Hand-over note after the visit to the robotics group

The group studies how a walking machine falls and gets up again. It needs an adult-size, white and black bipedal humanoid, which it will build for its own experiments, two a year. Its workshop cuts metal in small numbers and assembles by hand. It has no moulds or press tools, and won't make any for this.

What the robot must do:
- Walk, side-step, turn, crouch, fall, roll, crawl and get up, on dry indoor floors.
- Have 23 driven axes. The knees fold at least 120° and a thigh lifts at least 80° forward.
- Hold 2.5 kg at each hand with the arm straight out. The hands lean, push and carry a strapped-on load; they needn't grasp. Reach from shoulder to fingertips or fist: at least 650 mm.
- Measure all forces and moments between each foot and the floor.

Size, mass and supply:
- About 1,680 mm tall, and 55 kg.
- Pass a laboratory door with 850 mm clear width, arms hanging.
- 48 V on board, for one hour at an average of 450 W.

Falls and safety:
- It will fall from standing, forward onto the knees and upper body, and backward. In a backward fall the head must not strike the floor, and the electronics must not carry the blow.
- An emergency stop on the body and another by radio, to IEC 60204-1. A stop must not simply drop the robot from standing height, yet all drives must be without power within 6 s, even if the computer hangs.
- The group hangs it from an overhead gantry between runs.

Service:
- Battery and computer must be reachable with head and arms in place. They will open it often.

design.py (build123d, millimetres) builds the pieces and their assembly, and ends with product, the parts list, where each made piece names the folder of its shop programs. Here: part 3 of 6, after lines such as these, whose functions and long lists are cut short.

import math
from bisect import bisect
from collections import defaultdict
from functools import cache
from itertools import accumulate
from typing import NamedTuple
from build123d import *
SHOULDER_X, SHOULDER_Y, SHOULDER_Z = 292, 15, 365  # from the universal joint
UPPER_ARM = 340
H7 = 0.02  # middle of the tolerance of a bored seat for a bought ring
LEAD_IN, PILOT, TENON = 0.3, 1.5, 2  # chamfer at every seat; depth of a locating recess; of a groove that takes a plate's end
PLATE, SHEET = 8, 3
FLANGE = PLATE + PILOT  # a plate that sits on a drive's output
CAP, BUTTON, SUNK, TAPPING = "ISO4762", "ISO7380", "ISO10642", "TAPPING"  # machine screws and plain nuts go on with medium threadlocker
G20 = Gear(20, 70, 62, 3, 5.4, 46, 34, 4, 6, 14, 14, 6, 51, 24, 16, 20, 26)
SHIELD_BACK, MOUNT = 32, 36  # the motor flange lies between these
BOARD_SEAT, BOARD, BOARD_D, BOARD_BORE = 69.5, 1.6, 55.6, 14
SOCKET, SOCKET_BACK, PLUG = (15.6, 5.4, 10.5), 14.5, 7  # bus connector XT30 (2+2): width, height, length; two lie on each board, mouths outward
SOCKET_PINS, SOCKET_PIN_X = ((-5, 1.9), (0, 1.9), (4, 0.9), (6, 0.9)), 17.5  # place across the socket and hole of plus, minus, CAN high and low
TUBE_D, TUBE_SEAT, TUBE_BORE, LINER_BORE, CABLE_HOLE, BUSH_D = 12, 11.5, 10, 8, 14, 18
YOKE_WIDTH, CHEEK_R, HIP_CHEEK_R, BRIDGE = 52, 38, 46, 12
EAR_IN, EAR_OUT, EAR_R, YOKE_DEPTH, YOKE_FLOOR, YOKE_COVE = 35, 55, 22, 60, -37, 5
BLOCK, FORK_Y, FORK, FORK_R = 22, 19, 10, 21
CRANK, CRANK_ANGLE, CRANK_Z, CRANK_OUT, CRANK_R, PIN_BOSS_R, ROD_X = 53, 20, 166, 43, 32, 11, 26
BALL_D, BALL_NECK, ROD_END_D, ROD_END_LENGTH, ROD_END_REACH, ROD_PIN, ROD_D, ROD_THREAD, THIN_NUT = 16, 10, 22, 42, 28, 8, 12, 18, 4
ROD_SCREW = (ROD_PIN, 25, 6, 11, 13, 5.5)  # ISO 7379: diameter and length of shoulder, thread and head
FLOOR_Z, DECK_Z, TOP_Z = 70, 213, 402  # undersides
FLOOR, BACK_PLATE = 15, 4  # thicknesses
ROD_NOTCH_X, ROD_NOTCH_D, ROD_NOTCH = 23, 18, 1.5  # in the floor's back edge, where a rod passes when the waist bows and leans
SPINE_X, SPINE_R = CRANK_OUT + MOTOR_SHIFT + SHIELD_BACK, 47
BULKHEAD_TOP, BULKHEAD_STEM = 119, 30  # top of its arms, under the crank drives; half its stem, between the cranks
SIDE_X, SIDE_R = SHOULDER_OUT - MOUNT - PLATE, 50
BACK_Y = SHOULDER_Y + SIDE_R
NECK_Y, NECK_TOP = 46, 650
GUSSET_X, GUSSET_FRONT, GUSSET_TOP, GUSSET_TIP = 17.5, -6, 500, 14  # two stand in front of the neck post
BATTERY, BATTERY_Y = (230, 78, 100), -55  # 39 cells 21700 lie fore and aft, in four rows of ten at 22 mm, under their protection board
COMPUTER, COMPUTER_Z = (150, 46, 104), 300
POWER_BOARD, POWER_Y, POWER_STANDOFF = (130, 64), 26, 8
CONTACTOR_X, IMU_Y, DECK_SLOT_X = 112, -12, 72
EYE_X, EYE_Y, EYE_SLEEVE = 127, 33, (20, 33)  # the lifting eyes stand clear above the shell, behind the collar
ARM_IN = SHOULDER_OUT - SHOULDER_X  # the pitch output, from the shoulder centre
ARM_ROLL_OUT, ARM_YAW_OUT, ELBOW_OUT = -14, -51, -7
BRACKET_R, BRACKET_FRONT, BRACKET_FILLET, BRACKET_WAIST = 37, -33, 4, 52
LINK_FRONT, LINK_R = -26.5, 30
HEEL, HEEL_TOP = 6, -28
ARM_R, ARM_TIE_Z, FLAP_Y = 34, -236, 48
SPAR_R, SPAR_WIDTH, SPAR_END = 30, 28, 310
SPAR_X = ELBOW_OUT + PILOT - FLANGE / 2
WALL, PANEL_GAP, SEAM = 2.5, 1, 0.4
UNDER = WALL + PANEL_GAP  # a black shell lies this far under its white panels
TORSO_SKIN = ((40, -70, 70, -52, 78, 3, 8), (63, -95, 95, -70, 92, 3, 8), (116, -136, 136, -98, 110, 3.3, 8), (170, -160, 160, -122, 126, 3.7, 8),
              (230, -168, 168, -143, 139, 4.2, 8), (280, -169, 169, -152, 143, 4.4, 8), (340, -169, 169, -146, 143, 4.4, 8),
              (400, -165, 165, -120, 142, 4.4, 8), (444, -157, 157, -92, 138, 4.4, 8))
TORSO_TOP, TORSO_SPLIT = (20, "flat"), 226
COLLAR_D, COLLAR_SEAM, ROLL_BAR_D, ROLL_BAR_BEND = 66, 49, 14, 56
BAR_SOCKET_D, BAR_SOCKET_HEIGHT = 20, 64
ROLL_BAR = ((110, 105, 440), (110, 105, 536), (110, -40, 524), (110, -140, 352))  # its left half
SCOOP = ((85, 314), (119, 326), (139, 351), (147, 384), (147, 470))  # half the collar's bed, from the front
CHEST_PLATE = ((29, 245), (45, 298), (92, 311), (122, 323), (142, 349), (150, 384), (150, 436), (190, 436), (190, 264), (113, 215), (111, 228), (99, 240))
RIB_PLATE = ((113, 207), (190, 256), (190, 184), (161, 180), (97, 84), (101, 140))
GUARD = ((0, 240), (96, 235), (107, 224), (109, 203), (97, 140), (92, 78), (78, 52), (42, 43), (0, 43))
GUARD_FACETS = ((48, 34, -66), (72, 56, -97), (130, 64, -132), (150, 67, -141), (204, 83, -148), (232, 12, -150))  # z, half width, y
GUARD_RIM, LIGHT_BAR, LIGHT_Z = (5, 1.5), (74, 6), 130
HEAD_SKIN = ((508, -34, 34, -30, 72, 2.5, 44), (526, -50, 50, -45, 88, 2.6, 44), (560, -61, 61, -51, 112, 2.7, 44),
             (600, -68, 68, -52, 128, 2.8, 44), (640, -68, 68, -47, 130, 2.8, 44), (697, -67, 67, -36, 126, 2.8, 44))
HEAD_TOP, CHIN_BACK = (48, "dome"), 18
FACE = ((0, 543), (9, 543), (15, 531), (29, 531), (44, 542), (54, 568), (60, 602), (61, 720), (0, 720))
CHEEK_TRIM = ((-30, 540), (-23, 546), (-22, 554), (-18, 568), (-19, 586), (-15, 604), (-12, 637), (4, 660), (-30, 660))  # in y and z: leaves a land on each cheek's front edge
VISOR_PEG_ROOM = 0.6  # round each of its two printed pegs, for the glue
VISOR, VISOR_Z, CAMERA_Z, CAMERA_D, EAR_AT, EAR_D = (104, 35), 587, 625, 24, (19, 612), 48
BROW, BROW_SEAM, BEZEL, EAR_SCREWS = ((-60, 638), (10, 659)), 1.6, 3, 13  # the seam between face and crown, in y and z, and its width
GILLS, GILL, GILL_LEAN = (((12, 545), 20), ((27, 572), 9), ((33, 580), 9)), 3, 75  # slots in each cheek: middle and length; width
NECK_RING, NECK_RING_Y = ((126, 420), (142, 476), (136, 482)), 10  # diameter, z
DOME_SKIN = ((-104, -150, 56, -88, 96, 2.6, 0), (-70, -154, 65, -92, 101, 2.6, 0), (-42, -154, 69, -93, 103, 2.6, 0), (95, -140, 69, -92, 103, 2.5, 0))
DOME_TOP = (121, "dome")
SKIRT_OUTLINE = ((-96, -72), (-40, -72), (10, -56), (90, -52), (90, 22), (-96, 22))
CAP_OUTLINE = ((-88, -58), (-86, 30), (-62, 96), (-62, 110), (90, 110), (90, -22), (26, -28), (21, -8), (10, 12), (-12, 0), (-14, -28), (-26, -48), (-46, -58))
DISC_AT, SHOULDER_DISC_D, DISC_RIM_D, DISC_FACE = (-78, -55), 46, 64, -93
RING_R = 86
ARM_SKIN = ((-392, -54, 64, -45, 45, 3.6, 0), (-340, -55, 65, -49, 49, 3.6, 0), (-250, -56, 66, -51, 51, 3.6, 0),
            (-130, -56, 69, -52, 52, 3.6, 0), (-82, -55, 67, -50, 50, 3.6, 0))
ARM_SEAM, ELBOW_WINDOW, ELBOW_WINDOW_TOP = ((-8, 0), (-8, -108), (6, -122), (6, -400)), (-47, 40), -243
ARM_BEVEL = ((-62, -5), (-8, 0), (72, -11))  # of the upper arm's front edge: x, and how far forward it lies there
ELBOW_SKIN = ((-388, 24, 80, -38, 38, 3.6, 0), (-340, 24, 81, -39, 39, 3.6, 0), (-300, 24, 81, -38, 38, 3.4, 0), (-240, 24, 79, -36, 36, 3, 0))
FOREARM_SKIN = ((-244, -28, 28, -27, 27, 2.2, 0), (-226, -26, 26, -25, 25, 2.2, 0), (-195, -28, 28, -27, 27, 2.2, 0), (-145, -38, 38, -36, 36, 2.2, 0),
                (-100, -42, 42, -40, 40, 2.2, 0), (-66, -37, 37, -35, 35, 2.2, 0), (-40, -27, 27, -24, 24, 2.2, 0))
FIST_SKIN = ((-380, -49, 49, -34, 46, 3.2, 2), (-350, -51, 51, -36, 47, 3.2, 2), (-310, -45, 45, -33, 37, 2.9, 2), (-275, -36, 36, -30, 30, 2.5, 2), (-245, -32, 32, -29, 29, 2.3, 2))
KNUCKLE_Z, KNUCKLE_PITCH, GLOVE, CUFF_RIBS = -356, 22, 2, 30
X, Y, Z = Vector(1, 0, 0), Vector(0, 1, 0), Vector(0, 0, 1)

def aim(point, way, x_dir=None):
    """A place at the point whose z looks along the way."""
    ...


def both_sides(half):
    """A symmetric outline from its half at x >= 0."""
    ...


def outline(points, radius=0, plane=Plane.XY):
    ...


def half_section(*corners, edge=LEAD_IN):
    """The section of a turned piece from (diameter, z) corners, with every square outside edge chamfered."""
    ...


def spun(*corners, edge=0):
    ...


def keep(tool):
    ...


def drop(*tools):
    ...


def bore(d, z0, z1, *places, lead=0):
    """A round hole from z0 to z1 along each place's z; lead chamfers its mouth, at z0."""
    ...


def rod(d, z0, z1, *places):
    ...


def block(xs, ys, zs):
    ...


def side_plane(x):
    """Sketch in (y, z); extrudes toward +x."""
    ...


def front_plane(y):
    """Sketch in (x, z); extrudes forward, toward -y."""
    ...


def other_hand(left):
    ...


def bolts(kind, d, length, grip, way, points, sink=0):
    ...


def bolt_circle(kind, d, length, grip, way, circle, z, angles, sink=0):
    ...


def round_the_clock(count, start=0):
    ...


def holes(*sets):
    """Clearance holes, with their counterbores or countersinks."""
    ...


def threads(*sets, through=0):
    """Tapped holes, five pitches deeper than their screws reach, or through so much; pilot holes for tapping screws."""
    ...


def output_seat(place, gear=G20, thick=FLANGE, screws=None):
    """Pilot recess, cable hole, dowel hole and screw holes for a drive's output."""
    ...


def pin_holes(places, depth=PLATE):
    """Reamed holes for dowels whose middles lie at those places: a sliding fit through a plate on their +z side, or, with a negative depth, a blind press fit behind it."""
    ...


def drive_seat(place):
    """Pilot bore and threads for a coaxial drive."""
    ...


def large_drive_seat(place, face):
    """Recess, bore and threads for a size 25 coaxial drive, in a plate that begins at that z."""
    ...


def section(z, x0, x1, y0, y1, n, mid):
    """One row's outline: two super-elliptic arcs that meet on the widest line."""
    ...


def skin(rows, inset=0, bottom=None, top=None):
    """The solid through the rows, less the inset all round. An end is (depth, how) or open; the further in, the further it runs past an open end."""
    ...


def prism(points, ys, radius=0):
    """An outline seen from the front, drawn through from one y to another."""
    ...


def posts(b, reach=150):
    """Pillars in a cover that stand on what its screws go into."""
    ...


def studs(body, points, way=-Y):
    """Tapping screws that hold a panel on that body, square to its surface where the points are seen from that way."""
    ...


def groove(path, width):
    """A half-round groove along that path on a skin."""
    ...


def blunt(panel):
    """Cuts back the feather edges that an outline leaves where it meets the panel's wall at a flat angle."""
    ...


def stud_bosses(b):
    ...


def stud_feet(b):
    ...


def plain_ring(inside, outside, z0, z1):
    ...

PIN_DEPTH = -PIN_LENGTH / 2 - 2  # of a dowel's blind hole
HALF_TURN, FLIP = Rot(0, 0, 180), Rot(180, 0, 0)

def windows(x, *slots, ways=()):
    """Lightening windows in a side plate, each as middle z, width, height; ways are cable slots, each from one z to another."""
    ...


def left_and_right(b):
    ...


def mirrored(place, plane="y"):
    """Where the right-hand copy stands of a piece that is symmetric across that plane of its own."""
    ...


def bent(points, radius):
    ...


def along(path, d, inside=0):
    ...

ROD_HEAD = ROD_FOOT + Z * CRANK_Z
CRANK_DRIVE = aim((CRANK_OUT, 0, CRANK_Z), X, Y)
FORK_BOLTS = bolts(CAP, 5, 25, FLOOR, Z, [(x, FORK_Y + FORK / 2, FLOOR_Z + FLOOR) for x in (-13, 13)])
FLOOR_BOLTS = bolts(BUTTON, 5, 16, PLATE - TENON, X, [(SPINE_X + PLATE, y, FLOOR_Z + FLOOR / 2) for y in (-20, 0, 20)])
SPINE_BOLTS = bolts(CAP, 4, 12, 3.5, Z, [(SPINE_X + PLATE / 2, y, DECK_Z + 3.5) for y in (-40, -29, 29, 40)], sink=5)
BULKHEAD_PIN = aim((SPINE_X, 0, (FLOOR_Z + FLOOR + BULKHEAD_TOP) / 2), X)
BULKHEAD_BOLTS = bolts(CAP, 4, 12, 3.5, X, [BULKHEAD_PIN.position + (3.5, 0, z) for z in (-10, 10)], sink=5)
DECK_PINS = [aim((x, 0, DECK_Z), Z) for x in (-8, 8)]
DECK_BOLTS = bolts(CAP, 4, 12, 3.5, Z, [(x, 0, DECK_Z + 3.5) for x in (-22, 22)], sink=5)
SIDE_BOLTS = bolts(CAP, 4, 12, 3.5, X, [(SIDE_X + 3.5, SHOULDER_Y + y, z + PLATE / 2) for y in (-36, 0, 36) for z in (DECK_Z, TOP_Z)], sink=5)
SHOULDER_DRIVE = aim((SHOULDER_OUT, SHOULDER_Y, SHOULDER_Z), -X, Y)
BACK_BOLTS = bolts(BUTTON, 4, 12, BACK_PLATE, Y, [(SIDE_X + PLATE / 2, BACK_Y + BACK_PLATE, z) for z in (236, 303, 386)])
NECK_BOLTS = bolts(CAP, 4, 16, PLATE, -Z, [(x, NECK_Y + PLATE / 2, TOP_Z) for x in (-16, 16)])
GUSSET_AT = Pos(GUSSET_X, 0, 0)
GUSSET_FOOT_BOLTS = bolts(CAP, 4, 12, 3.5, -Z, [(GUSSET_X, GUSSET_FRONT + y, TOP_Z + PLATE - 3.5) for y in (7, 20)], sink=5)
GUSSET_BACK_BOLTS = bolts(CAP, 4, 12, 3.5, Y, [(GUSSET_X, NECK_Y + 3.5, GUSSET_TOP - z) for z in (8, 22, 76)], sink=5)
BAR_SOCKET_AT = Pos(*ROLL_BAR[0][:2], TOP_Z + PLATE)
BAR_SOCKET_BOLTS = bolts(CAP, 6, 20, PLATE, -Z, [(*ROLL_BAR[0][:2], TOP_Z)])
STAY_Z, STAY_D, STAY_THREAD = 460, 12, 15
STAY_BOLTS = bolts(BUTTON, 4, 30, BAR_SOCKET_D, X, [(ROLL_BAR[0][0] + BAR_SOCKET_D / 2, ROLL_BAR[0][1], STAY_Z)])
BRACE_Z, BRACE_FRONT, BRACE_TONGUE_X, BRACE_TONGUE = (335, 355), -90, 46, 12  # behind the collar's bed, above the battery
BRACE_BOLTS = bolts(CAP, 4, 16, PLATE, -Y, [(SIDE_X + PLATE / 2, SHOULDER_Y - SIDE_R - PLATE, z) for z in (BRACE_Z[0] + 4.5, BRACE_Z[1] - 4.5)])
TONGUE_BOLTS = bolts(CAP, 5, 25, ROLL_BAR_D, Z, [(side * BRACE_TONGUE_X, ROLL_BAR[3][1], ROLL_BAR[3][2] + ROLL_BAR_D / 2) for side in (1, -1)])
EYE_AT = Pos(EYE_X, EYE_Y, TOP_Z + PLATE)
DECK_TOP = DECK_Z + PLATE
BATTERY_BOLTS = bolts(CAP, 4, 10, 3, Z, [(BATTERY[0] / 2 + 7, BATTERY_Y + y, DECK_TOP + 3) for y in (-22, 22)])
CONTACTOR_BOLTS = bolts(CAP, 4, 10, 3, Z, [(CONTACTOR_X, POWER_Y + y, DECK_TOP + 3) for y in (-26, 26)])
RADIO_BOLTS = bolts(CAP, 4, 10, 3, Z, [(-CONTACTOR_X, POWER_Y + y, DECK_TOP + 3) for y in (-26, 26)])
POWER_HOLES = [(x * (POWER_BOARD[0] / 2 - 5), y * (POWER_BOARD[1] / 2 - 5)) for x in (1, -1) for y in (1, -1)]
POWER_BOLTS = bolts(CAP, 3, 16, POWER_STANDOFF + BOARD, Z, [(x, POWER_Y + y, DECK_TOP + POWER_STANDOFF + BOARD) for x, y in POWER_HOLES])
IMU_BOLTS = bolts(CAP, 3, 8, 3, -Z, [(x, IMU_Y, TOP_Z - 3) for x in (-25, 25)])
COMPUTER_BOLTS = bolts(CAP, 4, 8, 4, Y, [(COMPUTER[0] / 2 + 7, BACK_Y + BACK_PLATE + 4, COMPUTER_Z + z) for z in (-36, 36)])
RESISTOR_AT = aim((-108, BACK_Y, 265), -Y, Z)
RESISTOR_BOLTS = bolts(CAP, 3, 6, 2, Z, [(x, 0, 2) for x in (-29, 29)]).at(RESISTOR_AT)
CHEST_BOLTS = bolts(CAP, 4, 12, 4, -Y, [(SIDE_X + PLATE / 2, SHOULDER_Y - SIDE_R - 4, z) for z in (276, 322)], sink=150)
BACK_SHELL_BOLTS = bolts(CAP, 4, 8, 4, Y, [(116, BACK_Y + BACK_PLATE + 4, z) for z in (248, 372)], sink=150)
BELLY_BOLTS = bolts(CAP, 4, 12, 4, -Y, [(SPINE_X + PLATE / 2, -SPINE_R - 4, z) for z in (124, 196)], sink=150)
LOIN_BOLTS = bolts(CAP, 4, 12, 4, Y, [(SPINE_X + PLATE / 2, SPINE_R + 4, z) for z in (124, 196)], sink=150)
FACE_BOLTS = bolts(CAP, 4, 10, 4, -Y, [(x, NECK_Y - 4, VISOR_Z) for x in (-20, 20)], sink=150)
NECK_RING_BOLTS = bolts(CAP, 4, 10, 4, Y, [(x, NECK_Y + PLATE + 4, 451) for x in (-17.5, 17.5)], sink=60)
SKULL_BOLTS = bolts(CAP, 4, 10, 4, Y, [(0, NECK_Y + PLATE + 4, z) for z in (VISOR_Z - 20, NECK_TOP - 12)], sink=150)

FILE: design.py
def make_push_rod():
    with BuildPart() as bar:
        revolve(half_section((0, ROD_END_REACH), (ROD_D, ROD_END_REACH), (ROD_D, CRANK_Z - ROD_END_REACH), (0, CRANK_Z - ROD_END_REACH)), Axis.Z)
        bore(ROD_PIN, ROD_END_REACH, ROD_END_REACH + ROD_THREAD)
        bore(ROD_PIN, CRANK_Z - ROD_END_REACH, CRANK_Z - ROD_END_REACH - ROD_THREAD)
    return bar.part


def make_rod_end():
    """The eye, with its shank along z."""
    with BuildPart() as eye:
        add(rod(ROD_END_D, -3.5, 3.5, aim((0, 0, 0), X)))
        add(rod(ROD_PIN, ROD_END_D / 2 - 1.5, ROD_END_LENGTH))
        Sphere(BALL_D / 2 + 0.05, mode=Mode.SUBTRACT)
    return eye.part


def make_rod_ball():
    """Wide-angle ball with a long neck on each side; its bore is along z."""
    reach = EAR_IN - ROD_X
    with BuildPart() as ball:
        Sphere(BALL_D / 2)
        add(rod(BALL_NECK, -reach, reach))
        bore(ROD_PIN + H7, -reach, reach)
    return ball.part


def flat_plate(z, half, cutouts, thick=PLATE):
    """A level, symmetric plate from its half; each cutout is x, y, width, depth."""
    with BuildSketch(Plane.XY.offset(z)) as plan:
        add(outline(both_sides(half), 3))
        for x, y, width, depth in cutouts:
            with Locations((x, y)):
                RectangleRounded(width, depth, 6.5, mode=Mode.SUBTRACT)
    extrude(plan.sketch, thick)


def make_torso_floor():
    with BuildPart() as plate:
        flat_plate(FLOOR_Z, [(SPINE_X + TENON, side * (FORK_Y + FORK)) for side in (-1, 1)], [(x, 0, 36, 30) for x in (-44, 44)], FLOOR)
        bore(ROD_NOTCH_D, 0, FLOOR, *(Pos(side * ROD_NOTCH_X, FORK_Y + FORK + ROD_NOTCH_D / 2 - ROD_NOTCH, FLOOR_Z) for side in (1, -1)))
        holes(FORK_BOLTS.at(Pos(), HALF_TURN))
        threads(left_and_right(FLOOR_BOLTS))
    return plate.part


def make_spine_plate():
    with BuildPart() as plate:
        extrude(outline(both_sides([(FORK_Y + FORK - 2, FLOOR_Z - 1), (SPINE_R, 100), (SPINE_R, DECK_Z)]), 0, side_plane(SPINE_X)), PLATE, dir=X)
        drop(block((SPINE_X, SPINE_X + TENON), (-SPINE_R, SPINE_R), (0, FLOOR_Z + FLOOR)))  # this ledge takes the rod's pull
        bore(ROD_SCREW[4] + 1, SPINE_X, SPINE_X + PLATE, *(aim((0, side * ROD_HEAD.Y, ROD_HEAD.Z), X) for side in (1, -1)))  # way out for the crank pin, one for each hand
        large_drive_seat(CRANK_DRIVE, SPINE_X - CRANK_OUT)
        holes(FLOOR_BOLTS, BULKHEAD_BOLTS)
        pin_holes([BULKHEAD_PIN])
        threads(SPINE_BOLTS, BELLY_BOLTS, LOIN_BOLTS)
    return plate.part


def make_spine_bulkhead():
    """Braces the spine plates against the deck, in the plane of the crank drives, so that the rods can't rack the cage."""
    floor, rim = FLOOR_Z + FLOOR, 10
    with BuildPart() as plate:
        with BuildSketch(Plane.XZ) as sketch:
            add(outline(both_sides([(SPINE_X, floor), (SPINE_X, BULKHEAD_TOP), (BULKHEAD_STEM, BULKHEAD_TOP), (BULKHEAD_STEM, DECK_Z)])))
            fillet(sketch.vertices().group_by(Axis.Y)[1].filter_by(lambda v: abs(v.X) < SPINE_X - 1), 8)
            with Locations((0, (BULKHEAD_TOP + DECK_Z) / 2 - rim)):
                SlotOverall(DECK_Z - BULKHEAD_TOP - 2 * rim, 2 * (BULKHEAD_STEM - 1.5 * rim), rotation=90, mode=Mode.SUBTRACT)
        extrude(amount=PLATE / 2, both=True)
        threads(left_and_right(BULKHEAD_BOLTS), DECK_BOLTS)
        pin_holes([BULKHEAD_PIN, mirrored(BULKHEAD_PIN), *DECK_PINS], PIN_DEPTH)
    return plate.part


def make_torso_deck():
    with BuildPart() as plate:
        flat_plate(DECK_Z, [(SIDE_X, BATTERY_Y - BATTERY[1] / 2), (SIDE_X, BACK_Y)],
                   [(0, 32, 108, 44), *((side * x, *rest) for side in (1, -1) for x, *rest in ((38, BATTERY_Y, 66, 52), (DECK_SLOT_X, 30, 14, 62)))])
        holes(left_and_right(SPINE_BOLTS), DECK_BOLTS)
        pin_holes(DECK_PINS)
        threads(left_and_right(SIDE_BOLTS))
        threads(left_and_right(BATTERY_BOLTS), CONTACTOR_BOLTS, RADIO_BOLTS, POWER_BOLTS, through=PLATE)
    return plate.part


def make_torso_side():
    """Drawn about the shoulder axis' y."""
    middle = Pos(0, -SHOULDER_Y, 0)
    with BuildPart() as plate:
        extrude(outline(both_sides([(SIDE_R, DECK_Z - 2), (SIDE_R, TOP_Z + PLATE + 2)]), 3, side_plane(SIDE_X)), PLATE, dir=X)
        windows(SIDE_X, (276, 62, 88))
        drive_seat(middle * SHOULDER_DRIVE)
        holes(SIDE_BOLTS.at(middle))
        for screws in (CHEST_BOLTS, BRACE_BOLTS, BACK_BOLTS):
            threads(screws.at(middle), screws._replace(spots=[HALF_TURN * mirrored(middle * spot) for spot in screws.spots]))
    return plate.part


def make_torso_top():
    with BuildPart() as plate:
        flat_plate(TOP_Z, [(SIDE_X, SHOULDER_Y - SIDE_R), (SIDE_X, BACK_Y), (ROLL_BAR[0][0] + 12, ROLL_BAR[0][1] + 11)], [(0, 88, 176, 38), (0, 24, 16, 22), *((side * 62, 18, 44, 46) for side in (1, -1))])
        holes(NECK_BOLTS, left_and_right(GUSSET_FOOT_BOLTS), left_and_right(BAR_SOCKET_BOLTS))
        threads(left_and_right(SIDE_BOLTS))
        threads(IMU_BOLTS, through=PLATE)
        bore(8, 0, -PLATE, EYE_AT, mirrored(EYE_AT))
    return plate.part

def make_torso_back():
    half = SIDE_X + PLATE + 1.5
    with BuildPart() as plate:
        extrude(outline(both_sides([(half, DECK_TOP + 4), (half, TOP_Z - 8)]), 4, front_plane(BACK_Y)), BACK_PLATE, dir=Y)
        extrude(outline(both_sides([(62, 262), (62, 384)]), 9, front_plane(BACK_Y)), BACK_PLATE, dir=Y, mode=Mode.SUBTRACT)
        holes(left_and_right(BACK_BOLTS))
        threads(left_and_right(COMPUTER_BOLTS), left_and_right(BACK_SHELL_BOLTS), RESISTOR_BOLTS, through=BACK_PLATE)
    return plate.part


def make_neck_post():
    with BuildPart() as post:
        extrude(outline(both_sides([(23, TOP_Z + PLATE), (23, 540), (28, 570), (28, 600), (10, NECK_TOP)]), 0, front_plane(NECK_Y)), PLATE, dir=Y)
        extrude(outline(both_sides([(9, 430), (9, 472)]), 7, front_plane(NECK_Y)), PLATE, dir=Y, mode=Mode.SUBTRACT)
        holes(left_and_right(GUSSET_BACK_BOLTS))
        threads(NECK_BOLTS)
        threads(FACE_BOLTS, SKULL_BOLTS, NECK_RING_BOLTS, through=PLATE)
    return post.part


def make_neck_gusset():
    """Drawn about its own middle plane."""
    foot = TOP_Z + PLATE
    with BuildPart() as gusset:
        extrude(outline([(GUSSET_FRONT, foot), (NECK_Y, foot), (NECK_Y, GUSSET_TOP), (NECK_Y - GUSSET_TIP, GUSSET_TOP), (GUSSET_FRONT, foot + GUSSET_TIP)], 0, Plane.YZ), PLATE / 2, both=True)
        threads(*(screws.at(GUSSET_AT.inverse()) for screws in (GUSSET_FOOT_BOLTS, GUSSET_BACK_BOLTS)))
    return gusset.part


ROLL_BAR_POINTS = [*ROLL_BAR, *((-x, y, z) for x, y, z in reversed(ROLL_BAR))]


def make_roll_bar():
    with BuildPart() as bar:
        along(bent(ROLL_BAR_POINTS, ROLL_BAR_BEND), ROLL_BAR_D)
        holes(left_and_right(STAY_BOLTS), TONGUE_BOLTS)
    return bar.part


def make_roll_bar_brace():
    """A truss with two tongues, on which the bar's front is screwed: it takes a fall on the collar into the edges of the torso's sides."""
    back, end, rib, tie, (_, y, z) = SHOULDER_Y - SIDE_R, SIDE_X + PLATE, 8, 5, ROLL_BAR[3]
    inner, outer, tip = BRACE_TONGUE_X - BRACE_TONGUE / 2, BRACE_TONGUE_X + BRACE_TONGUE / 2, y - ROLL_BAR_D / 2
    with BuildPart() as brace:
        with BuildSketch(Plane.XY.offset(BRACE_Z[0])) as plan:
            add(outline(both_sides([(end, back), (end, back - PLATE), (SIDE_X - 2, back - PLATE), (outer, BRACE_FRONT), (outer, tip), (inner, tip), (inner, BRACE_FRONT)])))
            fillet(plan.vertices().filter_by(lambda v: v.Y > tip + 1 and abs(v.X) < SIDE_X), 5.5)
            add(outline(both_sides([(SIDE_X - 12, back - tie), (BRACE_TONGUE_X + 2, BRACE_FRONT + rib)]), 4.5), mode=Mode.SUBTRACT)
        extrude(amount=BRACE_Z[1] - BRACE_Z[0])
        drop(block((-end, end), (tip, y + ROLL_BAR_D / 2), (z - ROLL_BAR_D / 2, BRACE_Z[1])))
        holes(left_and_right(BRACE_BOLTS))
        threads(TONGUE_BOLTS)
    return brace.part


def tongue_ways(bottom):
    """Room for the brace's tongues, down to that z."""
    half, ys = BRACE_TONGUE / 2 + 0.5, (ROLL_BAR[3][1] - ROLL_BAR_D / 2 - 0.5, BRACE_FRONT)
    return [block((side * BRACE_TONGUE_X - half, side * BRACE_TONGUE_X + half), ys, (bottom, BRACE_Z[1] + 0.5)) for side in (1, -1)]


def make_roll_bar_socket():
    """The roll bar lifts out of two of these once the screws of stay and brace are out."""
    floor, hole = ROLL_BAR[0][2] - TOP_Z - PLATE, ROLL_BAR_D + 0.2
    with BuildPart() as socket:
        revolve(half_section((0, 0), (BAR_SOCKET_D, 0), (BAR_SOCKET_D, BAR_SOCKET_HEIGHT), (hole, BAR_SOCKET_HEIGHT), (hole, floor), (0, floor)), Axis.Z)
        threads(BAR_SOCKET_BOLTS.at(BAR_SOCKET_AT.inverse()))
        holes(STAY_BOLTS.at(BAR_SOCKET_AT.inverse()))
    return socket.part


def make_collar():
    """Foam tube, pushed along the roll bar; its sleeve has a piped seam on each side. It is slit underneath for the brace and pierced for its screws"""
    start = Vector(ROLL_BAR[2]) + (Vector(ROLL_BAR[1]) - Vector(ROLL_BAR[2])).normalized() * 52
    with BuildPart() as collar:
        along(bent([start, *ROLL_BAR_POINTS[2:-2], (-start.X, start.Y, start.Z)], ROLL_BAR_BEND), COLLAR_D, ROLL_BAR_D)
        ends = collar.faces().filter_by(GeomType.PLANE)
        fillet([edge for face in ends for edge in face.outer_wire().edges()], 18)
        top, down = Vector(ROLL_BAR[2]), (Vector(ROLL_BAR[3]) - Vector(ROLL_BAR[2])).normalized()
        seam = aim(top + down * COLLAR_SEAM, down)
        with Locations(seam, mirrored(seam)):
            Torus(COLLAR_D / 2, 1.2)
        drop(*tongue_ways(ROLL_BAR[3][2] - COLLAR_D))
        bore(TONGUE_BOLTS.well, -ROLL_BAR_D / 2, COLLAR_D / 2, *TONGUE_BOLTS.spots)
    return collar.part


def make_roll_bar_stay():
    half = ROLL_BAR[0][0] - BAR_SOCKET_D / 2
    with BuildPart() as stay:
        revolve(half_section((0, -half), (STAY_D, -half), (STAY_D, half), (0, half)), Axis.Z)
        bore(4, half, half - STAY_THREAD, Pos(), Rot(180, 0, 0))
    return stay.part


# ---------------------------------------------------------------- electrics
def footed_box(size, screws, foot):
    """A bought unit of that size, on z = 0, with a mounting foot for its screws."""
    with BuildPart() as unit:
        with BuildSketch():
            RectangleRounded(*size[:2], 4)
        extrude(amount=size[2])
        with BuildSketch():
            RectangleRounded(*foot, 3)
        extrude(amount=screws.grip)
        holes(screws)
    return unit.part


BATTERY_AT, POWER_AT = Pos(0, BATTERY_Y, DECK_TOP), Pos(0, POWER_Y, DECK_TOP + POWER_STANDOFF)
CONTACTOR_AT, RADIO_AT = Pos(CONTACTOR_X, POWER_Y, DECK_TOP), Pos(-CONTACTOR_X, POWER_Y, DECK_TOP)
IMU_AT, COMPUTER_AT = aim((0, IMU_Y, TOP_Z), -Z, X), aim((0, BACK_Y + BACK_PLATE, COMPUTER_Z), Y, X)
HARNESS_SOCKETS = {"left leg": (45.6, 26), "waist": (40, 16), "left arm": (40, 6), "right leg": (-45.6, 26), "right arm": (-40, 6)}  # on the power board
POWER_SOCKETS = {"battery": (0, -16), "contactor": (26, -16), "brake": (-43, 16), "charger": (-16, -26), "coil": (58, 0), "radio": (-57, -14),
                 "stop": (49, -27), "switch": (-48, -27), "light": (-58, 2), "computer": (-57, 14), "buses": (0, 27)}
FUSE_PEGS, MAIN_PITCH = ((24.5, 26), (-24.5, 26)), 10.9  # of the legs' fuse holders; between the poles of an XT90
TRUNK_SOCKET, TRUNK_PLUG, MAIN_HOLE = (21, 10.5, 17), 13, 4.6  # a leg's outlet is an XT90 (2+2)
CONTACTOR, RADIO, IMU, RESISTOR = (38, 40, 50), (36, 40, 24), (40, 36, 22), (50, 20, 16)


def outlet(name):
    """The mouth of a harness's socket."""
    x, y = HARNESS_SOCKETS[name]
    return POWER_AT * Pos(x, y, BOARD + (TRUNK_SOCKET if name.endswith("leg") else SOCKET)[2]) * Rot(0, 0, 180 * (x < 0))


def make_battery():
    return footed_box(BATTERY, left_and_right(BATTERY_BOLTS).at(BATTERY_AT.inverse()), (BATTERY[0] + 26, BATTERY[1] - 8))


def make_contactor():
    return footed_box(CONTACTOR, CONTACTOR_BOLTS.at(CONTACTOR_AT.inverse()), (20, 62))


def make_radio():
    return footed_box(RADIO, RADIO_BOLTS.at(RADIO_AT.inverse()), (20, 62))


def make_braking_resistor():
    return footed_box(RESISTOR, RESISTOR_BOLTS.at(RESISTOR_AT.inverse()), (66, 16))


def make_inertial_unit():
    return footed_box(IMU, IMU_BOLTS.at(IMU_AT.inverse()), (58, 30))


def make_computer():
    width, depth, height = COMPUTER
    with BuildPart() as computer:
        add(footed_box((width, height, depth), left_and_right(COMPUTER_BOLTS).at(COMPUTER_AT.inverse()), (width + 26, height - 16)))
        with BuildSketch(Plane.XY.offset(depth)):
            with GridLocations(10, 0, 13, 1):
                Rectangle(6, height)
        extrude(amount=-8, mode=Mode.SUBTRACT)
    return computer.part


def make_power_board():
    with BuildPart() as board:
        with BuildSketch():
            Rectangle(*POWER_BOARD)
            with Locations(*POWER_HOLES):
                Circle(1.6, mode=Mode.SUBTRACT)
            for name, (x, y) in HARNESS_SOCKETS.items():
                for pin, hole in [(end * MAIN_PITCH / 2, MAIN_HOLE) for end in (-1, 1)] if name.endswith("leg") else SOCKET_PINS[:2]:
                    with Locations((x + math.copysign(1, x) * pin, y)):
                        Circle(hole / 2, mode=Mode.SUBTRACT)
            with Locations(*FUSE_PEGS):
                Circle(1.2, mode=Mode.SUBTRACT)
        extrude(amount=BOARD)
    return board.part


def make_board_spacer():
    return plain_ring(3.2, 6, 0, POWER_STANDOFF)


EYE_SHANK = EYE_SLEEVE[1] + PLATE + 4


def make_lifting_eye():
    with BuildPart() as eye:
        revolve(half_section((0, -EYE_SHANK), (8, -EYE_SHANK), (8, 0), (20, 0), (20, 6), (10, 10), (0, 10), edge=0), Axis.Z)
        with Locations((0, 0, 20)):
            Torus(14, 4, rotation=(0, 90, 0))
    return eye.part


def make_eye_sleeve():
    return plain_ring(8.4, EYE_SLEEVE[0], 0, EYE_SLEEVE[1])


# ================================================================ arm frames, drawn about the shoulder centre; forearm, about the elbow
ARM_PITCH_OUTPUT = aim((ARM_IN, 0, 0), -X, -Y)
ARM_ROLL_DRIVE, ARM_ROLL_OUTPUT = aim((0, ARM_ROLL_OUT, 0), Y, X), aim((0, ARM_ROLL_OUT, 0), Y, Z)
ARM_YAW_DRIVE = aim((0, 0, ARM_YAW_OUT), -Z, -Y)
ELBOW_DRIVE, ELBOW_OUTPUT = aim((ELBOW_OUT, 0, -UPPER_ARM), X, Z), aim((ELBOW_OUT, 0, 0), X, Z)
WEB_Y = ARM_ROLL_OUT + MOUNT + PLATE / 2
ARM_TOP = ARM_YAW_OUT - MOUNT
ARM_PLATE_X = ELBOW_OUT + MOUNT
BRACKET_BOLTS = bolt_circle(CAP, G20.out_screw, 16, PLATE, -Z, G20.out_circle, -PLATE, round_the_clock(G20.out_count, 180 / G20.out_count))
SHOULDER_RING_BOLTS = bolts(BUTTON, 4, 10, WALL, -X, [(ARM_IN - PILOT - WALL, y, z) for y in (-26, 26) for z in (-32, 32)])
LINK_BOLTS = bolts(CAP, 4, 12, 3.5, -Y, [(x, LINK_FRONT - 3.5, ARM_YAW_OUT - PILOT + FLANGE / 2) for x in (-23, 23)], sink=5)
HEEL_BOLTS = bolts(CAP, 4, 10, 4, -Y, [(x, LINK_FRONT - 4, HEEL_TOP - 5) for x in (-10, 10)], sink=5)
LINK_PINS = [aim((x, LINK_FRONT, -39.5), -Y) for x in (-24, 24)]  # carry the roll torque from link to floor
SKIRT_BOLTS = bolts(CAP, 4, 10, 3, -Y, [(x, LINK_FRONT - PLATE - 3, -33) for x in (-23, 23)], sink=100)
ARM_TOP_BOLTS = bolts(CAP, 4, 12, 3.5, Z, [(x * (ARM_PLATE_X + PLATE / 2), y, ARM_TOP - 4.5) for x in (1, -1) for y in (-27, 27)], sink=5)
FOREARM_BOLTS = bolts(CAP, 3, 8, 3, -Y, [(0, -SPAR_WIDTH / 2 - 3, z) for z in (-92, -212)], sink=50)
FOREARM_CLASPS = bolts(TAPPING, 2.9, 9.5, 3, -Y, [(29, -3, z) for z in (-104, -214)], sink=50)  # hold the two covers together; the lower ones in lugs on the wrist
HAND_BOLTS = bolts(CAP, 4, 12, 4, X, [(FLANGE / 2 + 4, 0, z) for z in (-268, -298)], sink=60)


def arm_bolts(side):
    return bolts(CAP, 4, 12, 3.5, X * side, [(side * (ARM_PLATE_X + 3.5), y, ARM_TIE_Z) for y in (-27, 27)], sink=5)


def arm_cover_bolts(side):
    return bolts(CAP, 4, 10, 3, X * side, [(side * (ARM_PLATE_X + PLATE + 3), 0, z) for z in (-122, -222)], sink=40)


def make_shoulder_bracket():
    """An angle from one block: its foot sits on the pitch output, its web carries the roll drive."""
    heel, face, front, back = ARM_IN - PILOT, ARM_IN + PLATE, WEB_Y - PLATE / 2, WEB_Y + PLATE / 2
    with BuildPart() as bracket:
        with BuildSketch() as plan:
            add(outline([(heel, BRACKET_FRONT), (face, BRACKET_FRONT), (face, front), (0, front), (0, back), (heel, back)]))
            fillet(plan.vertices().sort_by_distance((face, front, 0))[0], BRACKET_FILLET)
        extrude(amount=BRACKET_R, both=True)
        add(rod(2 * BRACKET_R, front, back, aim((0, 0, 0), Y)))
        with BuildSketch(front_plane(WEB_Y)):  # the waist passes the cap when the arm lifts
            with Locations((-66, BRACKET_WAIST), (-66, -BRACKET_WAIST)):
                RectangleRounded(60, BRACKET_WAIST, 10)
        extrude(amount=PLATE / 2, both=True, mode=Mode.SUBTRACT)
        output_seat(ARM_PITCH_OUTPUT, screws=BRACKET_BOLTS)
        drive_seat(ARM_ROLL_DRIVE)
        threads(SHOULDER_RING_BOLTS)
    return bracket.part


def make_shoulder_link():
    thick = ARM_ROLL_OUT + PILOT - LINK_FRONT + PLATE
    with BuildPart() as link:
        with BuildSketch(front_plane(LINK_FRONT)):
            Circle(LINK_R)
            Rectangle(2 * LINK_R, PILOT - ARM_YAW_OUT, align=(Align.CENTER, Align.MAX))
        extrude(amount=PLATE)
        add(rod(G20.nose + 6, PILOT, LINK_FRONT - ARM_ROLL_OUT, ARM_ROLL_OUTPUT))
        output_seat(ARM_ROLL_OUTPUT, thick=thick)
        holes(LINK_BOLTS, HEEL_BOLTS)
        pin_holes(LINK_PINS)
        threads(SKIRT_BOLTS, through=PLATE)
    return link.part


def make_shoulder_floor():
    """Its heel stands up behind the link, so that two rows of screws carry the arm's moment."""
    with BuildPart() as floor:
        with BuildSketch(Plane.XY.offset(ARM_YAW_OUT - PILOT)):
            Circle(LINK_R)
            Rectangle(2 * LINK_R, LINK_R, align=(Align.CENTER, Align.MAX))
            with Locations((0, LINK_FRONT)):
                Rectangle(2 * LINK_R, LINK_R, align=(Align.CENTER, Align.MAX), mode=Mode.SUBTRACT)
        extrude(amount=FLANGE)
        add(block((-LINK_R, LINK_R), (LINK_FRONT, LINK_FRONT + HEEL), (ARM_YAW_OUT, HEEL_TOP)))
        output_seat(ARM_YAW_DRIVE)
        drop(block((-3.5, 3.5), (0, LINK_R), (ARM_YAW_OUT + 3, 0)))  # cable groove
        threads(LINK_BOLTS)
        threads(HEEL_BOLTS, through=HEEL)
        pin_holes(LINK_PINS, -HEEL)
    return floor.part


def make_arm_top_plate():
    with BuildPart() as plate:
        with BuildSketch(Plane.XY.offset(ARM_TOP)):
            RectangleRounded(2 * (ARM_PLATE_X + PLATE + 2), 2 * ARM_R + 6, 6)
        extrude(amount=-PLATE)
        drive_seat(ARM_YAW_DRIVE)
        holes(ARM_TOP_BOLTS)
    return plate.part


def make_arm_tie():
    """Spaces the side plates; the elbow flap is glued to its front."""
    with BuildPart() as tie:
        flat_plate(ARM_TIE_Z - PLATE / 2, [(ARM_PLATE_X, -FLAP_Y), (ARM_PLATE_X, ARM_R)], [(0, -4, 26, 54)])
        threads(arm_bolts(1), arm_bolts(-1))
    return tie.part


def make_arm_outer_plate():
    with BuildPart() as plate:
        with BuildSketch(side_plane(ARM_PLATE_X)) as sketch:
            with Locations((0, ARM_TOP - PLATE)):
                Rectangle(2 * ARM_R, UPPER_ARM + ARM_TOP - PLATE, align=(Align.CENTER, Align.MAX))
            with Locations((0, -UPPER_ARM)):
                Circle(CHEEK_R - 1)
            fillet(sketch.vertices().filter_by(lambda v: -UPPER_ARM < v.Y < 30 - UPPER_ARM), 30)
        extrude(amount=PLATE)
        windows(ARM_PLATE_X, (-172, 46, 78), (-273, 46, 46))
        drive_seat(ELBOW_DRIVE)
        holes(arm_bolts(1))
        threads(ARM_TOP_BOLTS)
        threads(arm_cover_bolts(1), through=PLATE)
    return plate.part


def make_arm_inner_plate():
    with BuildPart() as plate:
        extrude(outline(both_sides([(ARM_R, ARM_TIE_Z - 7), (ARM_R, ARM_TOP - PLATE)]), 0, side_plane(-ARM_PLATE_X)), PLATE, dir=-X)
        windows(-ARM_PLATE_X - PLATE, (-172, 46, 78))
        holes(arm_bolts(-1))
        threads(ARM_TOP_BOLTS)
        threads(arm_cover_bolts(-1), through=PLATE)
    return plate.part


def make_forearm_spar():
    """Drawn about its own middle plane, as are the covers and the hand on it."""
    with BuildPart() as spar:
        with BuildSketch(Plane.YZ) as sketch:
            Circle(SPAR_R)
            Rectangle(SPAR_WIDTH, SPAR_END, align=(Align.CENTER, Align.MAX))
            fillet(sketch.vertices().filter_by(lambda v: -SPAR_R < v.Y < -1), 14)
            with Locations((0, -152)):
                SlotOverall(96, 14, rotation=90, mode=Mode.SUBTRACT)
        extrude(amount=FLANGE / 2, both=True)
        output_seat(Pos(-SPAR_X, 0, 0) * ELBOW_OUTPUT)
        threads(FOREARM_BOLTS.at(Pos(), HALF_TURN))
        threads(HAND_BOLTS, through=FLANGE)
    return spar.part


# ================================================================ covers
def torso_skin(inset):
    return skin(TORSO_SKIN, inset, top=TORSO_TOP)


def neck_cone():
    return Pos(0, NECK_RING_Y, 0) * spun((0, NECK_RING[0][1]), *NECK_RING, (0, NECK_RING[-1][1]))


def behind_collar(grow):
    (_, y1, z1), (_, y0, z0) = ROLL_BAR[2:]
    lean = (y1 - y0) / (z1 - z0)
    floor = [(y0 + (COLLAR_D / 2 + 3 + grow) * math.hypot(1, lean) + lean * (z - z0), z) for z in (300, 480)]
    return Solid.extrude(outline([*floor, (100, 480), (100, 300)], 0, side_plane(-200)).face(), X * 400)


def collar_bed(grow):
    """The scoop in the chest in which the collar lies."""
    return prism(both_sides([(x + grow, z - grow) for x, z in SCOOP]), (-200, 40)) - behind_collar(grow)


@cache
def torso_studs():
    """Screws of the left chest plate, the left rib plate and the chest guard."""
    rows = ((45, 272), (148, 249)), ((148, 218), (131, 150)), both_sides([(68, 61), (82, 84), (97, 214)])
    chest, ribs, guard = (studs(torso_skin(UNDER), [(x, 0, z) for x, z in points]) for points in rows)
    return chest._replace(spots=chest.spots + studs(torso_skin(UNDER), [(0, -40, 426)], X).spots), ribs, guard


STOP_AT, SOCKET_AT, SWITCH_AT = (aim((x, 131, 374), Y, X) for x in (52, -52, -84))
BACK_PAD, BACK_PAD_AT, BACK_PAD_RISE = (150, 70), aim((0, 166, 290), Y, X), 35  # stands out so far that the head clears the floor even with the foam flat
BACK_RIB, BACK_RIB_FOOT = 5, 20  # its thickness, and the width of its feet
BACK_RIB_ROOM, BACK_RIB_WAY = 7, 15  # round the computer; outside each foot, for the loop of the arm's cable
ARM_CABLE_Z = 190
WAIST_WAY = 64  # half the loin's opening, into which the yoke dips when the waist leans back


def back_ribs():
    """Two arches under the back pad's long walls. They stand on the back plate over the torso's sides, and lead a fall past the computer."""
    plate, side, wall = BACK_Y + BACK_PLATE, SIDE_X + PLATE, BACK_PAD[1] / 2 - WALL + BACK_RIB / 2
    crown = (COMPUTER[0] / 2 + BACK_RIB_ROOM, plate + COMPUTER[1] + BACK_RIB_ROOM)
    foot = [(side - BACK_RIB_FOOT, plate), (side, plate), (side, plate + BACK_RIB_WAY)]
    with BuildPart() as ribs:
        with BuildSketch(*(Plane.XY.offset(BACK_PAD_AT.position.Z + z) for z in (-wall, wall))):
            add(outline(both_sides([crown, *foot, (200, plate + BACK_RIB_WAY), (200, 200)])))
        extrude(amount=BACK_RIB / 2, both=True)
    return ribs.solids()


@cache
def torso_shell():
    """The whole black shell, before it is parted."""
    screws = [left_and_right(b) for b in (CHEST_BOLTS, BACK_SHELL_BOLTS, BELLY_BOLTS, LOIN_BOLTS)]
    panels = [*map(left_and_right, torso_studs()[:2]), torso_studs()[2]]
    room = torso_skin(UNDER + WALL) - [collar_bed(WALL), *(post for b in screws for post in posts(b)), *rod(46, -WALL, 20, STOP_AT), *rod(30, -WALL, 20, SOCKET_AT, SWITCH_AT), *back_ribs()]
    with BuildPart() as shell:
        add(torso_skin(UNDER))
        loft([outline([(-w, -128), (0, y), (w, -128)], 0, Plane.XY.offset(z)) for z, w, y in ((242, 40, -152), (280, 56, -158), (316, 60, -155))], ruled=True)  # breastbone
        with BuildSketch(BACK_PAD_AT):
            RectangleRounded(*BACK_PAD, 6)
        extrude(amount=-BACK_PAD_RISE)
        drop(collar_bed(0) - neck_cone())
        drop(room)
        with BuildSketch(BACK_PAD_AT * Pos(0, 0, -WALL)):  # three cells, with ribs between them
            with GridLocations((BACK_PAD[0] - WALL) / 3, 0, 3, 1):
                RectangleRounded((BACK_PAD[0] - WALL) / 3 - WALL, BACK_PAD[1] - 2 * WALL, 4)
        extrude(amount=-BACK_PAD_RISE, mode=Mode.SUBTRACT)
        holes(*screws)
        for panel in panels:
            stud_bosses(panel)
        for seat, hole, recess in ((STOP_AT, 22.3, 41), (SOCKET_AT, 16.2, 25), (SWITCH_AT, 16.2, 25)):
            bore(hole, -5, 1, seat)
            bore(recess, 0, 20, seat)
        bore(G20.ring + 8, 150, 180, *(aim((0, SHOULDER_Y, SHOULDER_Z), X * side) for side in (1, -1)))
        bore(CABLE_HOLE, 140, 180, *(aim((0, SHOULDER_Y, ARM_CABLE_Z), X * side) for side in (1, -1)))
        bore(6, 0, -45, LIGHT_AT)
        drop(*tongue_ways(BRACE_Z[0] - 0.5))
        drop(block((-26, 26), (0, NECK_Y + PLATE + 2), (430, 450)), block((-WAIST_WAY, WAIST_WAY), (30, 120), (30, 84)))  # ways of the neck post, and of the rods and leg cables
        drop(*(block((side * x - 11, side * x + 11), (SHOULDER_Y, y + 11), (420, 450)) for x, y in (ROLL_BAR[0][:2], (EYE_X, EYE_Y)) for side in (1, -1)))  # the back slides in round sockets and sleeves
        drop(*(block((x - 2, x + 2), (110, 150), zs) for x in range(-20, 21, 10) for zs in ((346, 396), (166, 210))))  # vents
    return shell.part


def torso_quarter(ys, zs):
    with BuildPart() as quarter:
        add(torso_shell())
        keep(block((-200, 200), ys, zs))
    return quarter.part


FRONT, BACK = (-200, SHOULDER_Y - SEAM / 2), (SHOULDER_Y + SEAM / 2, 200)
UPPER, LOWER = (TORSO_SPLIT + SEAM / 2, 460), (20, TORSO_SPLIT - SEAM / 2)


def make_chest_shell():
    return torso_quarter(FRONT, UPPER)


def make_back_shell():
    return torso_quarter(BACK, UPPER)


def make_belly_shell():
    return torso_quarter(FRONT, LOWER)


def make_loin_shell():
    return torso_quarter(BACK, LOWER)


def torso_panel(points, reach, screws):
    with BuildPart() as panel:
        add(torso_skin(0))
        keep(prism(points, (-200, reach), 2))
        drop(torso_skin(WALL))
        blunt(panel.solid())
        stud_feet(screws)
    return panel.part


@cache
def make_left_chest_plate():
    return torso_panel(CHEST_PLATE, -28, torso_studs()[0])


def make_right_chest_plate():
    return other_hand(make_left_chest_plate())


@cache
def make_left_rib_plate():
    return torso_panel(RIB_PLATE, -36, torso_studs()[1])


def make_right_rib_plate():
    return other_hand(make_left_rib_plate())


def guard_facets(inset):
    rows = [(z + inset * ((k == 0) - (k == len(GUARD_FACETS) - 1)), half - inset, y + inset) for k, (z, half, y) in enumerate(GUARD_FACETS)]
    return Solid.make_loft([outline([(-half, y), (half, y), (half + 24, y + 46), (-half - 24, y + 46)], 0, Plane.XY.offset(z)).wire() for z, half, y in rows], ruled=True)


LIGHT_AT = aim((0, GUARD_FACETS[2][2] + 2, LIGHT_Z), -Y, X)


def make_chest_guard():
    """A faceted shield, with a raised rim along its top and sides."""
    width, height = GUARD_RIM
    field = both_sides([*((max(x - width, 0), z - width * (z > 220)) for x, z in GUARD[:6]), (200, GUARD[5][1]), (200, 0)])
    with BuildPart() as guard:
        add(torso_skin(0))
        add(torso_skin(-height) - prism(field, (-200, 200)))
        add(guard_facets(0))
        keep(prism(both_sides(GUARD), (-200, -30)))
        drop(torso_skin(WALL))
        drop(guard_facets(WALL + 1))
        blunt(guard.solid())
        stud_feet(torso_studs()[2])
        with BuildSketch(LIGHT_AT):
            SlotOverall(LIGHT_BAR[0] + 5, LIGHT_BAR[1] + 5)
        extrude(amount=-3)
        with BuildSketch(LIGHT_AT):
            SlotOverall(LIGHT_BAR[0] + 0.4, LIGHT_BAR[1] + 0.4)
        extrude(amount=10, mode=Mode.SUBTRACT)
        bore(4, 1, -5, LIGHT_AT)
    return guard.part


def make_light_bar():
    with BuildPart() as bar:
        with BuildSketch():
            SlotOverall(*LIGHT_BAR)
        extrude(amount=3.5)
    return bar.part


def make_stop_button():
    with BuildPart() as button:
        revolve(half_section((0, -32), (20, -32), (20, -12), (22, -12), (22, 0), (28, 0), (28, 3), (16, 3), (16, 7), (32, 7), (32, 11), (22, 15), (0, 15), edge=0), Axis.Z)
    return button.part


def make_charging_socket():
    with BuildPart() as socket:
        revolve(half_section((0, -20), (12, -20), (12, -10), (16, -10), (16, 0), (19, 0), (19, 2), (15, 2), (15, 6), (12, 6), (12, -4), (0, -4), edge=0), Axis.Z)
    return socket.part


def make_main_switch():
    with BuildPart() as switch:
        revolve(half_section((0, -24), (14, -24), (14, -10), (16, -10), (16, 0), (18, 0), (18, 1.5), (12, 1.5), (12, 3.5), (0, 3.5), edge=0), Axis.Z)
    return switch.part


def make_panel_nut(d):
    with BuildPart() as nut:
        with BuildSketch(Plane.XY.offset(-WALL)):
            RegularPolygon(d / 2 + 2, 6, major_radius=False)
            Circle(d / 2, mode=Mode.SUBTRACT)
        extrude(amount=-3)
    return nut.part


# ---------------------------------------------------------------- head
def make_neck_ring():
    (d0, z0), (d1, z1), (d2, z2) = NECK_RING
    room = Pos(0, NECK_RING_Y, 0) * spun((0, z0), (d0 - 2 * WALL, z0), (d1 - 2 * WALL, z1 - 2), (d2 - 16, z2 - WALL), (d2 - 16, z2), (0, z2))
    with BuildPart() as ring:
        add(neck_cone())
        drop(room - posts(NECK_RING_BOLTS))
        keep(block((-100, 100), (-100, 100), (TORSO_SKIN[-1][0] - UNDER + SEAM, z2 + 1)))  # the chest shell slides out under it
        holes(NECK_RING_BOLTS)
    return ring.part


def head_skin(inset):
    return skin(HEAD_SKIN, inset, top=HEAD_TOP)


CAMERA_AT = aim((0, -48, CAMERA_Z), -Y, X)


@cache
def ear_studs():
    return left_and_right(studs(head_skin(UNDER), [(0, EAR_AT[0], EAR_AT[1] + z) for z in (-EAR_SCREWS, EAR_SCREWS)], X))._replace(sink=10)


def make_face_shell():
    with BuildPart() as face:
        add(head_skin(UNDER))
        drop(head_skin(UNDER + WALL) - [*posts(FACE_BOLTS), *rod(CAMERA_D + 2 * BEZEL + 1, -22, 10, CAMERA_AT)])
        keep(block((-100, 100), (-100, NECK_Y + PLATE / 2 - SEAM / 2), (500, 720)))
        brow = Face.extrude(Edge.make_line(*((-100, y, z) for y, z in BROW)), X * 200) & head_skin(UNDER)
        groove(brow.edges().sort_by(SortBy.LENGTH)[-1], BROW_SEAM)
        add(CAMERA_AT * spun((0, -8), (CAMERA_D + 2 * BEZEL, -8), (CAMERA_D + 2 * BEZEL, -0.5), (CAMERA_D + BEZEL, 0.5), (0, 0.5)))
        holes(FACE_BOLTS)
        bore(CAMERA_D + 0.3, -18, 10, CAMERA_AT)
        bore(CAMERA_D - 10, -23, -18, CAMERA_AT)
        stud_bosses(ear_studs())
    return face.part


def make_skull_shell():
    with BuildPart() as skull:
        add(head_skin(UNDER))
        drop(head_skin(UNDER + WALL) - posts(SKULL_BOLTS))
        keep(block((-100, 100), (NECK_Y + PLATE / 2 + SEAM / 2, 200), (500, 720)))
        holes(SKULL_BOLTS)
    return skull.part


def make_jaw():
    """Chin guard and cheeks, with a round boss on each ear."""
    ears = [aim((0, *EAR_AT), X * side) for side in (1, -1)]
    with BuildPart() as jaw:
        add(head_skin(0))
        keep(Solid.extrude(outline([(-90, 470), (NECK_Y, 470), (NECK_Y, 660), (-90, 654)], 14, side_plane(-100)).face(), X * 200))
        drop(prism(both_sides(FACE), (-100, 4)))
        add([ear * spun((0, 58), (EAR_D + 4, 58), (EAR_D, 72), (EAR_D - 4, 74), (EAR_D - 12, 74), (EAR_D - 14, 72.5), (0, 72.5)) for ear in ears])
        z, x0, x1, y0, y1, n, mid = HEAD_SKIN[0]
        add(Solid.extrude(Face(section(z + 1, x0, x1, y0, y1, n, mid)), -Z * (WALL + 2)) & block((x0, x1), (y0 - 1, CHIN_BACK), (0, z + 2)))
        drop(head_skin(WALL))
        drop(Solid.extrude(Face(section(z, x0 + WALL, x1 - WALL, y0 + WALL, y1 - WALL, n, mid)), -Z))
        with BuildSketch(side_plane(0)):
            add(outline(CHEEK_TRIM))
            for middle, length in GILLS:
                with Locations(middle):
                    SlotOverall(length, GILL, rotation=GILL_LEAN)
        extrude(amount=100, both=True, mode=Mode.SUBTRACT)
        stud_feet(ear_studs())
    return jaw.part


def make_visor():
    """Two pegs find the wells of the face's screws."""
    width, height = VISOR
    with BuildPart() as visor:
        add(head_skin(UNDER - 2.2))
        keep(prism(both_sides([(width / 2 - 2, VISOR_Z - height / 2), (width / 2 + 3, VISOR_Z + height / 2)]), (-100, 0), 3))
        drop(head_skin(UNDER - 0.2) - rod(FACE_BOLTS.well - VISOR_PEG_ROOM, 78, 100, *FACE_BOLTS.spots))
        blunt(visor.solid())
    return visor.part


def make_camera():
    with BuildPart() as camera:
        revolve(half_section((0, -18), (CAMERA_D, -18), (CAMERA_D, 0), (CAMERA_D - 5, 0), (CAMERA_D - 9, -2), (10, -2), (6, -0.8), (0, -0.5), edge=0), Axis.Z)
    return camera.part

# ---------------------------------------------------------------- arm
def dome_skin(inset):
    return skin(DOME_SKIN, inset, top=DOME_TOP)


SHOULDER_DISC_AT = aim((DISC_AT[0], DISC_FACE + 2, DISC_AT[1]), -Y, X)


@cache
def dome_studs():
    front, back = (studs(dome_skin(UNDER), [(-46, 0, -12)], way) for way in (-Y, Y))
    return front._replace(spots=front.spots + back.spots)


@cache
def make_left_shoulder_skirt():
    with BuildPart() as skirt:
        add(dome_skin(UNDER))
        drop(dome_skin(UNDER + WALL) - posts(SKIRT_BOLTS))
        keep(prism(SKIRT_OUTLINE, (-120, 120), 8))
        add(SHOULDER_DISC_AT * spun((0, -8), (DISC_RIM_D, -8), (DISC_RIM_D, 0), (DISC_RIM_D - 6, 3), (0, 3)))
        bore(SHOULDER_DISC_D + 0.4, 0, 5, SHOULDER_DISC_AT)
        holes(SKIRT_BOLTS)
        stud_bosses(dome_studs())
    return skirt.part


def make_right_shoulder_skirt():
    return other_hand(make_left_shoulder_skirt())


@cache
def make_left_shoulder_cap():
    with BuildPart() as cap:
        add(dome_skin(0))
        keep(prism(CAP_OUTLINE, (-120, 120)))
        drop(dome_skin(WALL))
        bore(DISC_RIM_D + 2, -30, 10, SHOULDER_DISC_AT)
        extrude(outline([(-120, -37), (-14, -37), (-14, 37), (-120, 37)], 14, Plane.XY.offset(30)), 90, mode=Mode.SUBTRACT)  # passes the web when the arm lifts
        stud_feet(dome_studs())
    return cap.part


def make_right_shoulder_cap():
    return other_hand(make_left_shoulder_cap())


def make_shoulder_disc():
    with BuildPart() as disc:
        revolve(half_section((0, 0), (SHOULDER_DISC_D, 0), (SHOULDER_DISC_D, 3), (SHOULDER_DISC_D - 5, 4.5), (0, 4.5), edge=0), Axis.Z)
    return disc.part


def make_shoulder_ring():
    """A hood between chest and shoulder cap, cut back where the cap swings."""
    back = ARM_IN - PILOT
    with BuildPart() as ring:
        add(aim((0, 0, 0), X) * spun((G20.ring + 4, back - WALL), (2 * RING_R - 8, back - WALL), (2 * RING_R, back + 2), (2 * RING_R + 4, back + 34), (2 * RING_R + 4 - 2 * WALL, back + 34),
                                     (2 * RING_R - 2 * WALL, back + 3), (2 * RING_R - 11, back), (G20.ring + 4, back)))
        drop(prism([(back + 3, -100), (back + 3, 12), (back + 34, 100), (0, 100), (0, -100)], (-100, 100)))
        holes(SHOULDER_RING_BOLTS)
    return ring.part


def arm_bevel(inset):
    wedge = ((-56, -121), (-38, -71), (-90, -71), (-90, -121))
    return Solid.make_loft([outline([(y + forward + inset, z) for y, z in wedge], 0, side_plane(x)).wire() for x, forward in ARM_BEVEL], ruled=True)


def arm_half(side):
    """One half of the upper arm's cover; the outer one swells over the elbow's drive."""
    screws, (x0, x1) = arm_cover_bolts(side), ELBOW_WINDOW
    body, room = (skin(ARM_SKIN, inset, top=(12, "flat")) - arm_bevel(inset) for inset in (0, WALL))
    with BuildPart() as cover:
        add(body)
        with BuildSketch(side_plane(0)):
            with Locations((0, -UPPER_ARM)):
                Rectangle(120, 60, align=(Align.CENTER, Align.MAX))
                Circle(50, mode=Mode.SUBTRACT)
        extrude(amount=100, both=True, mode=Mode.SUBTRACT)
        if side > 0:
            add(skin(ELBOW_SKIN, 0, (16, "flat"), (38, "dome")))
            drop(skin(ELBOW_SKIN, WALL, (16, "flat"), (38, "dome")) - posts(screws))
        drop(room - posts(screws))
        keep(prism([*((x + side * SEAM / 2, z) for x, z in ARM_SEAM), (side * 100, -400), (side * 100, 0)], (-60, 60)))
        bore(G20.ring + 8, -70, -90)
        drop(prism([(x0, -420), (x1, -420), (x1, ELBOW_WINDOW_TOP + 14), (x0, ELBOW_WINDOW_TOP + 14)], (-70, 0), 20))
        drop(prism([(-32, -420), (42, -420), (42, -UPPER_ARM - 12), (-32, -UPPER_ARM - 12)], (40, 70), 8))  # the back ends in a blunt edge
        holes(screws)
    return cover.part


@cache
def make_left_outer_arm_cover():
    return arm_half(1)


def make_right_outer_arm_cover():
    return other_hand(make_left_outer_arm_cover())


@cache
def make_left_inner_arm_cover():
    return arm_half(-1)


def make_right_inner_arm_cover():
    return other_hand(make_left_inner_arm_cover())


FLAP, FLAP_AT = (sum(map(abs, ELBOW_WINDOW)) - 2, 119, 3), aim((sum(ELBOW_WINDOW) / 2, -FLAP_Y, ELBOW_WINDOW_TOP + 13), -Y, X)


FLAP_ROOT = 16  # glued so far down; the forearm lifts the rest


def make_elbow_flap():
    with BuildPart() as flap:
        with BuildSketch() as sketch:
            Rectangle(*FLAP[:2], align=(Align.CENTER, Align.MAX))
            fillet(sketch.vertices().group_by(Axis.Y)[-1], 19)
        extrude(amount=FLAP[2])
    return flap.part


def make_forearm_cover():
    """Front and back are alike: each has screws on one side, and takes the other's on the other."""
    lugs = [aim((side * spot.position.X, 0, spot.position.Z), -Y) for spot in FOREARM_CLASPS.spots for side in (1, -1)]
    with BuildPart() as cover:
        add(skin(FOREARM_SKIN))
        drop(skin(FOREARM_SKIN, WALL) - [*posts(FOREARM_BOLTS), *rod(10, 0, 60, *lugs[:2])])
        keep(block((-60, 60), (-60, -SEAM / 2), (-300, 0)))
        add(rod(9, 0, 9, *lugs))
        holes(FOREARM_BOLTS, FOREARM_CLASPS)
        threads(FOREARM_CLASPS.at(HALF_TURN))
        bore(FOREARM_CLASPS.well, FOREARM_CLASPS.length + 1, 60, lugs[1])  # the pillar that takes a screw is hollow too
    return cover.part


def fist_skin(inset):
    return skin(FIST_SKIN, inset, bottom=(22, "flat"))


@cache
def make_left_hand_core():
    half, cheek = SPAR_WIDTH / 2, FLANGE / 2
    with BuildPart() as core:
        add(fist_skin(GLOVE))
        drop(fist_skin(GLOVE + WALL) - [block((-cheek - 3, cheek + 4), (-60, 60), (-SPAR_END - 4, -256)), *posts(HAND_BOLTS)])
        drop(block((-cheek - 0.4, cheek), (-half - 0.25, half + 0.25), (-SPAR_END - 0.3, -250)))
        holes(HAND_BOLTS)
    return core.part


def make_right_hand_core():
    return other_hand(make_left_hand_core())


def make_glove():
    """Closed to a fist: knuckle guard, finger ribs, strap and ribbed cuff."""
    xs = [(k - 1.5) * KNUCKLE_PITCH for k in range(4)]
    with BuildPart() as glove:
        add(fist_skin(0))
        with BuildSketch(front_plane(-20)):
            with Locations((0, KNUCKLE_Z)):
                SlotOverall(4 * KNUCKLE_PITCH + 4, 30)
        extrude(amount=18)
        add([Pos(x, -34, KNUCKLE_Z) * Solid.make_sphere(10, Plane.XZ) for x in xs])
        add(rod(19, -24, 34, *(aim((x, 0, FIST_SKIN[0][0] + 7), Y) for x in xs)))
        with BuildSketch(front_plane(-20)):
            with Locations((0, -284)):
                SlotOverall(44, 20)
        extrude(amount=13)
        wrist, cuff = (section(*row) for row in FIST_SKIN[:-3:-1])
        for k in range(CUFF_RIBS):
            start, end = (rim @ ((k + 0.5) / CUFF_RIBS) for rim in (wrist, cuff))
            add(rod(2, 2, (end - start).length - 5, aim(start, end - start)))
        drop(fist_skin(GLOVE))
    return glove.part
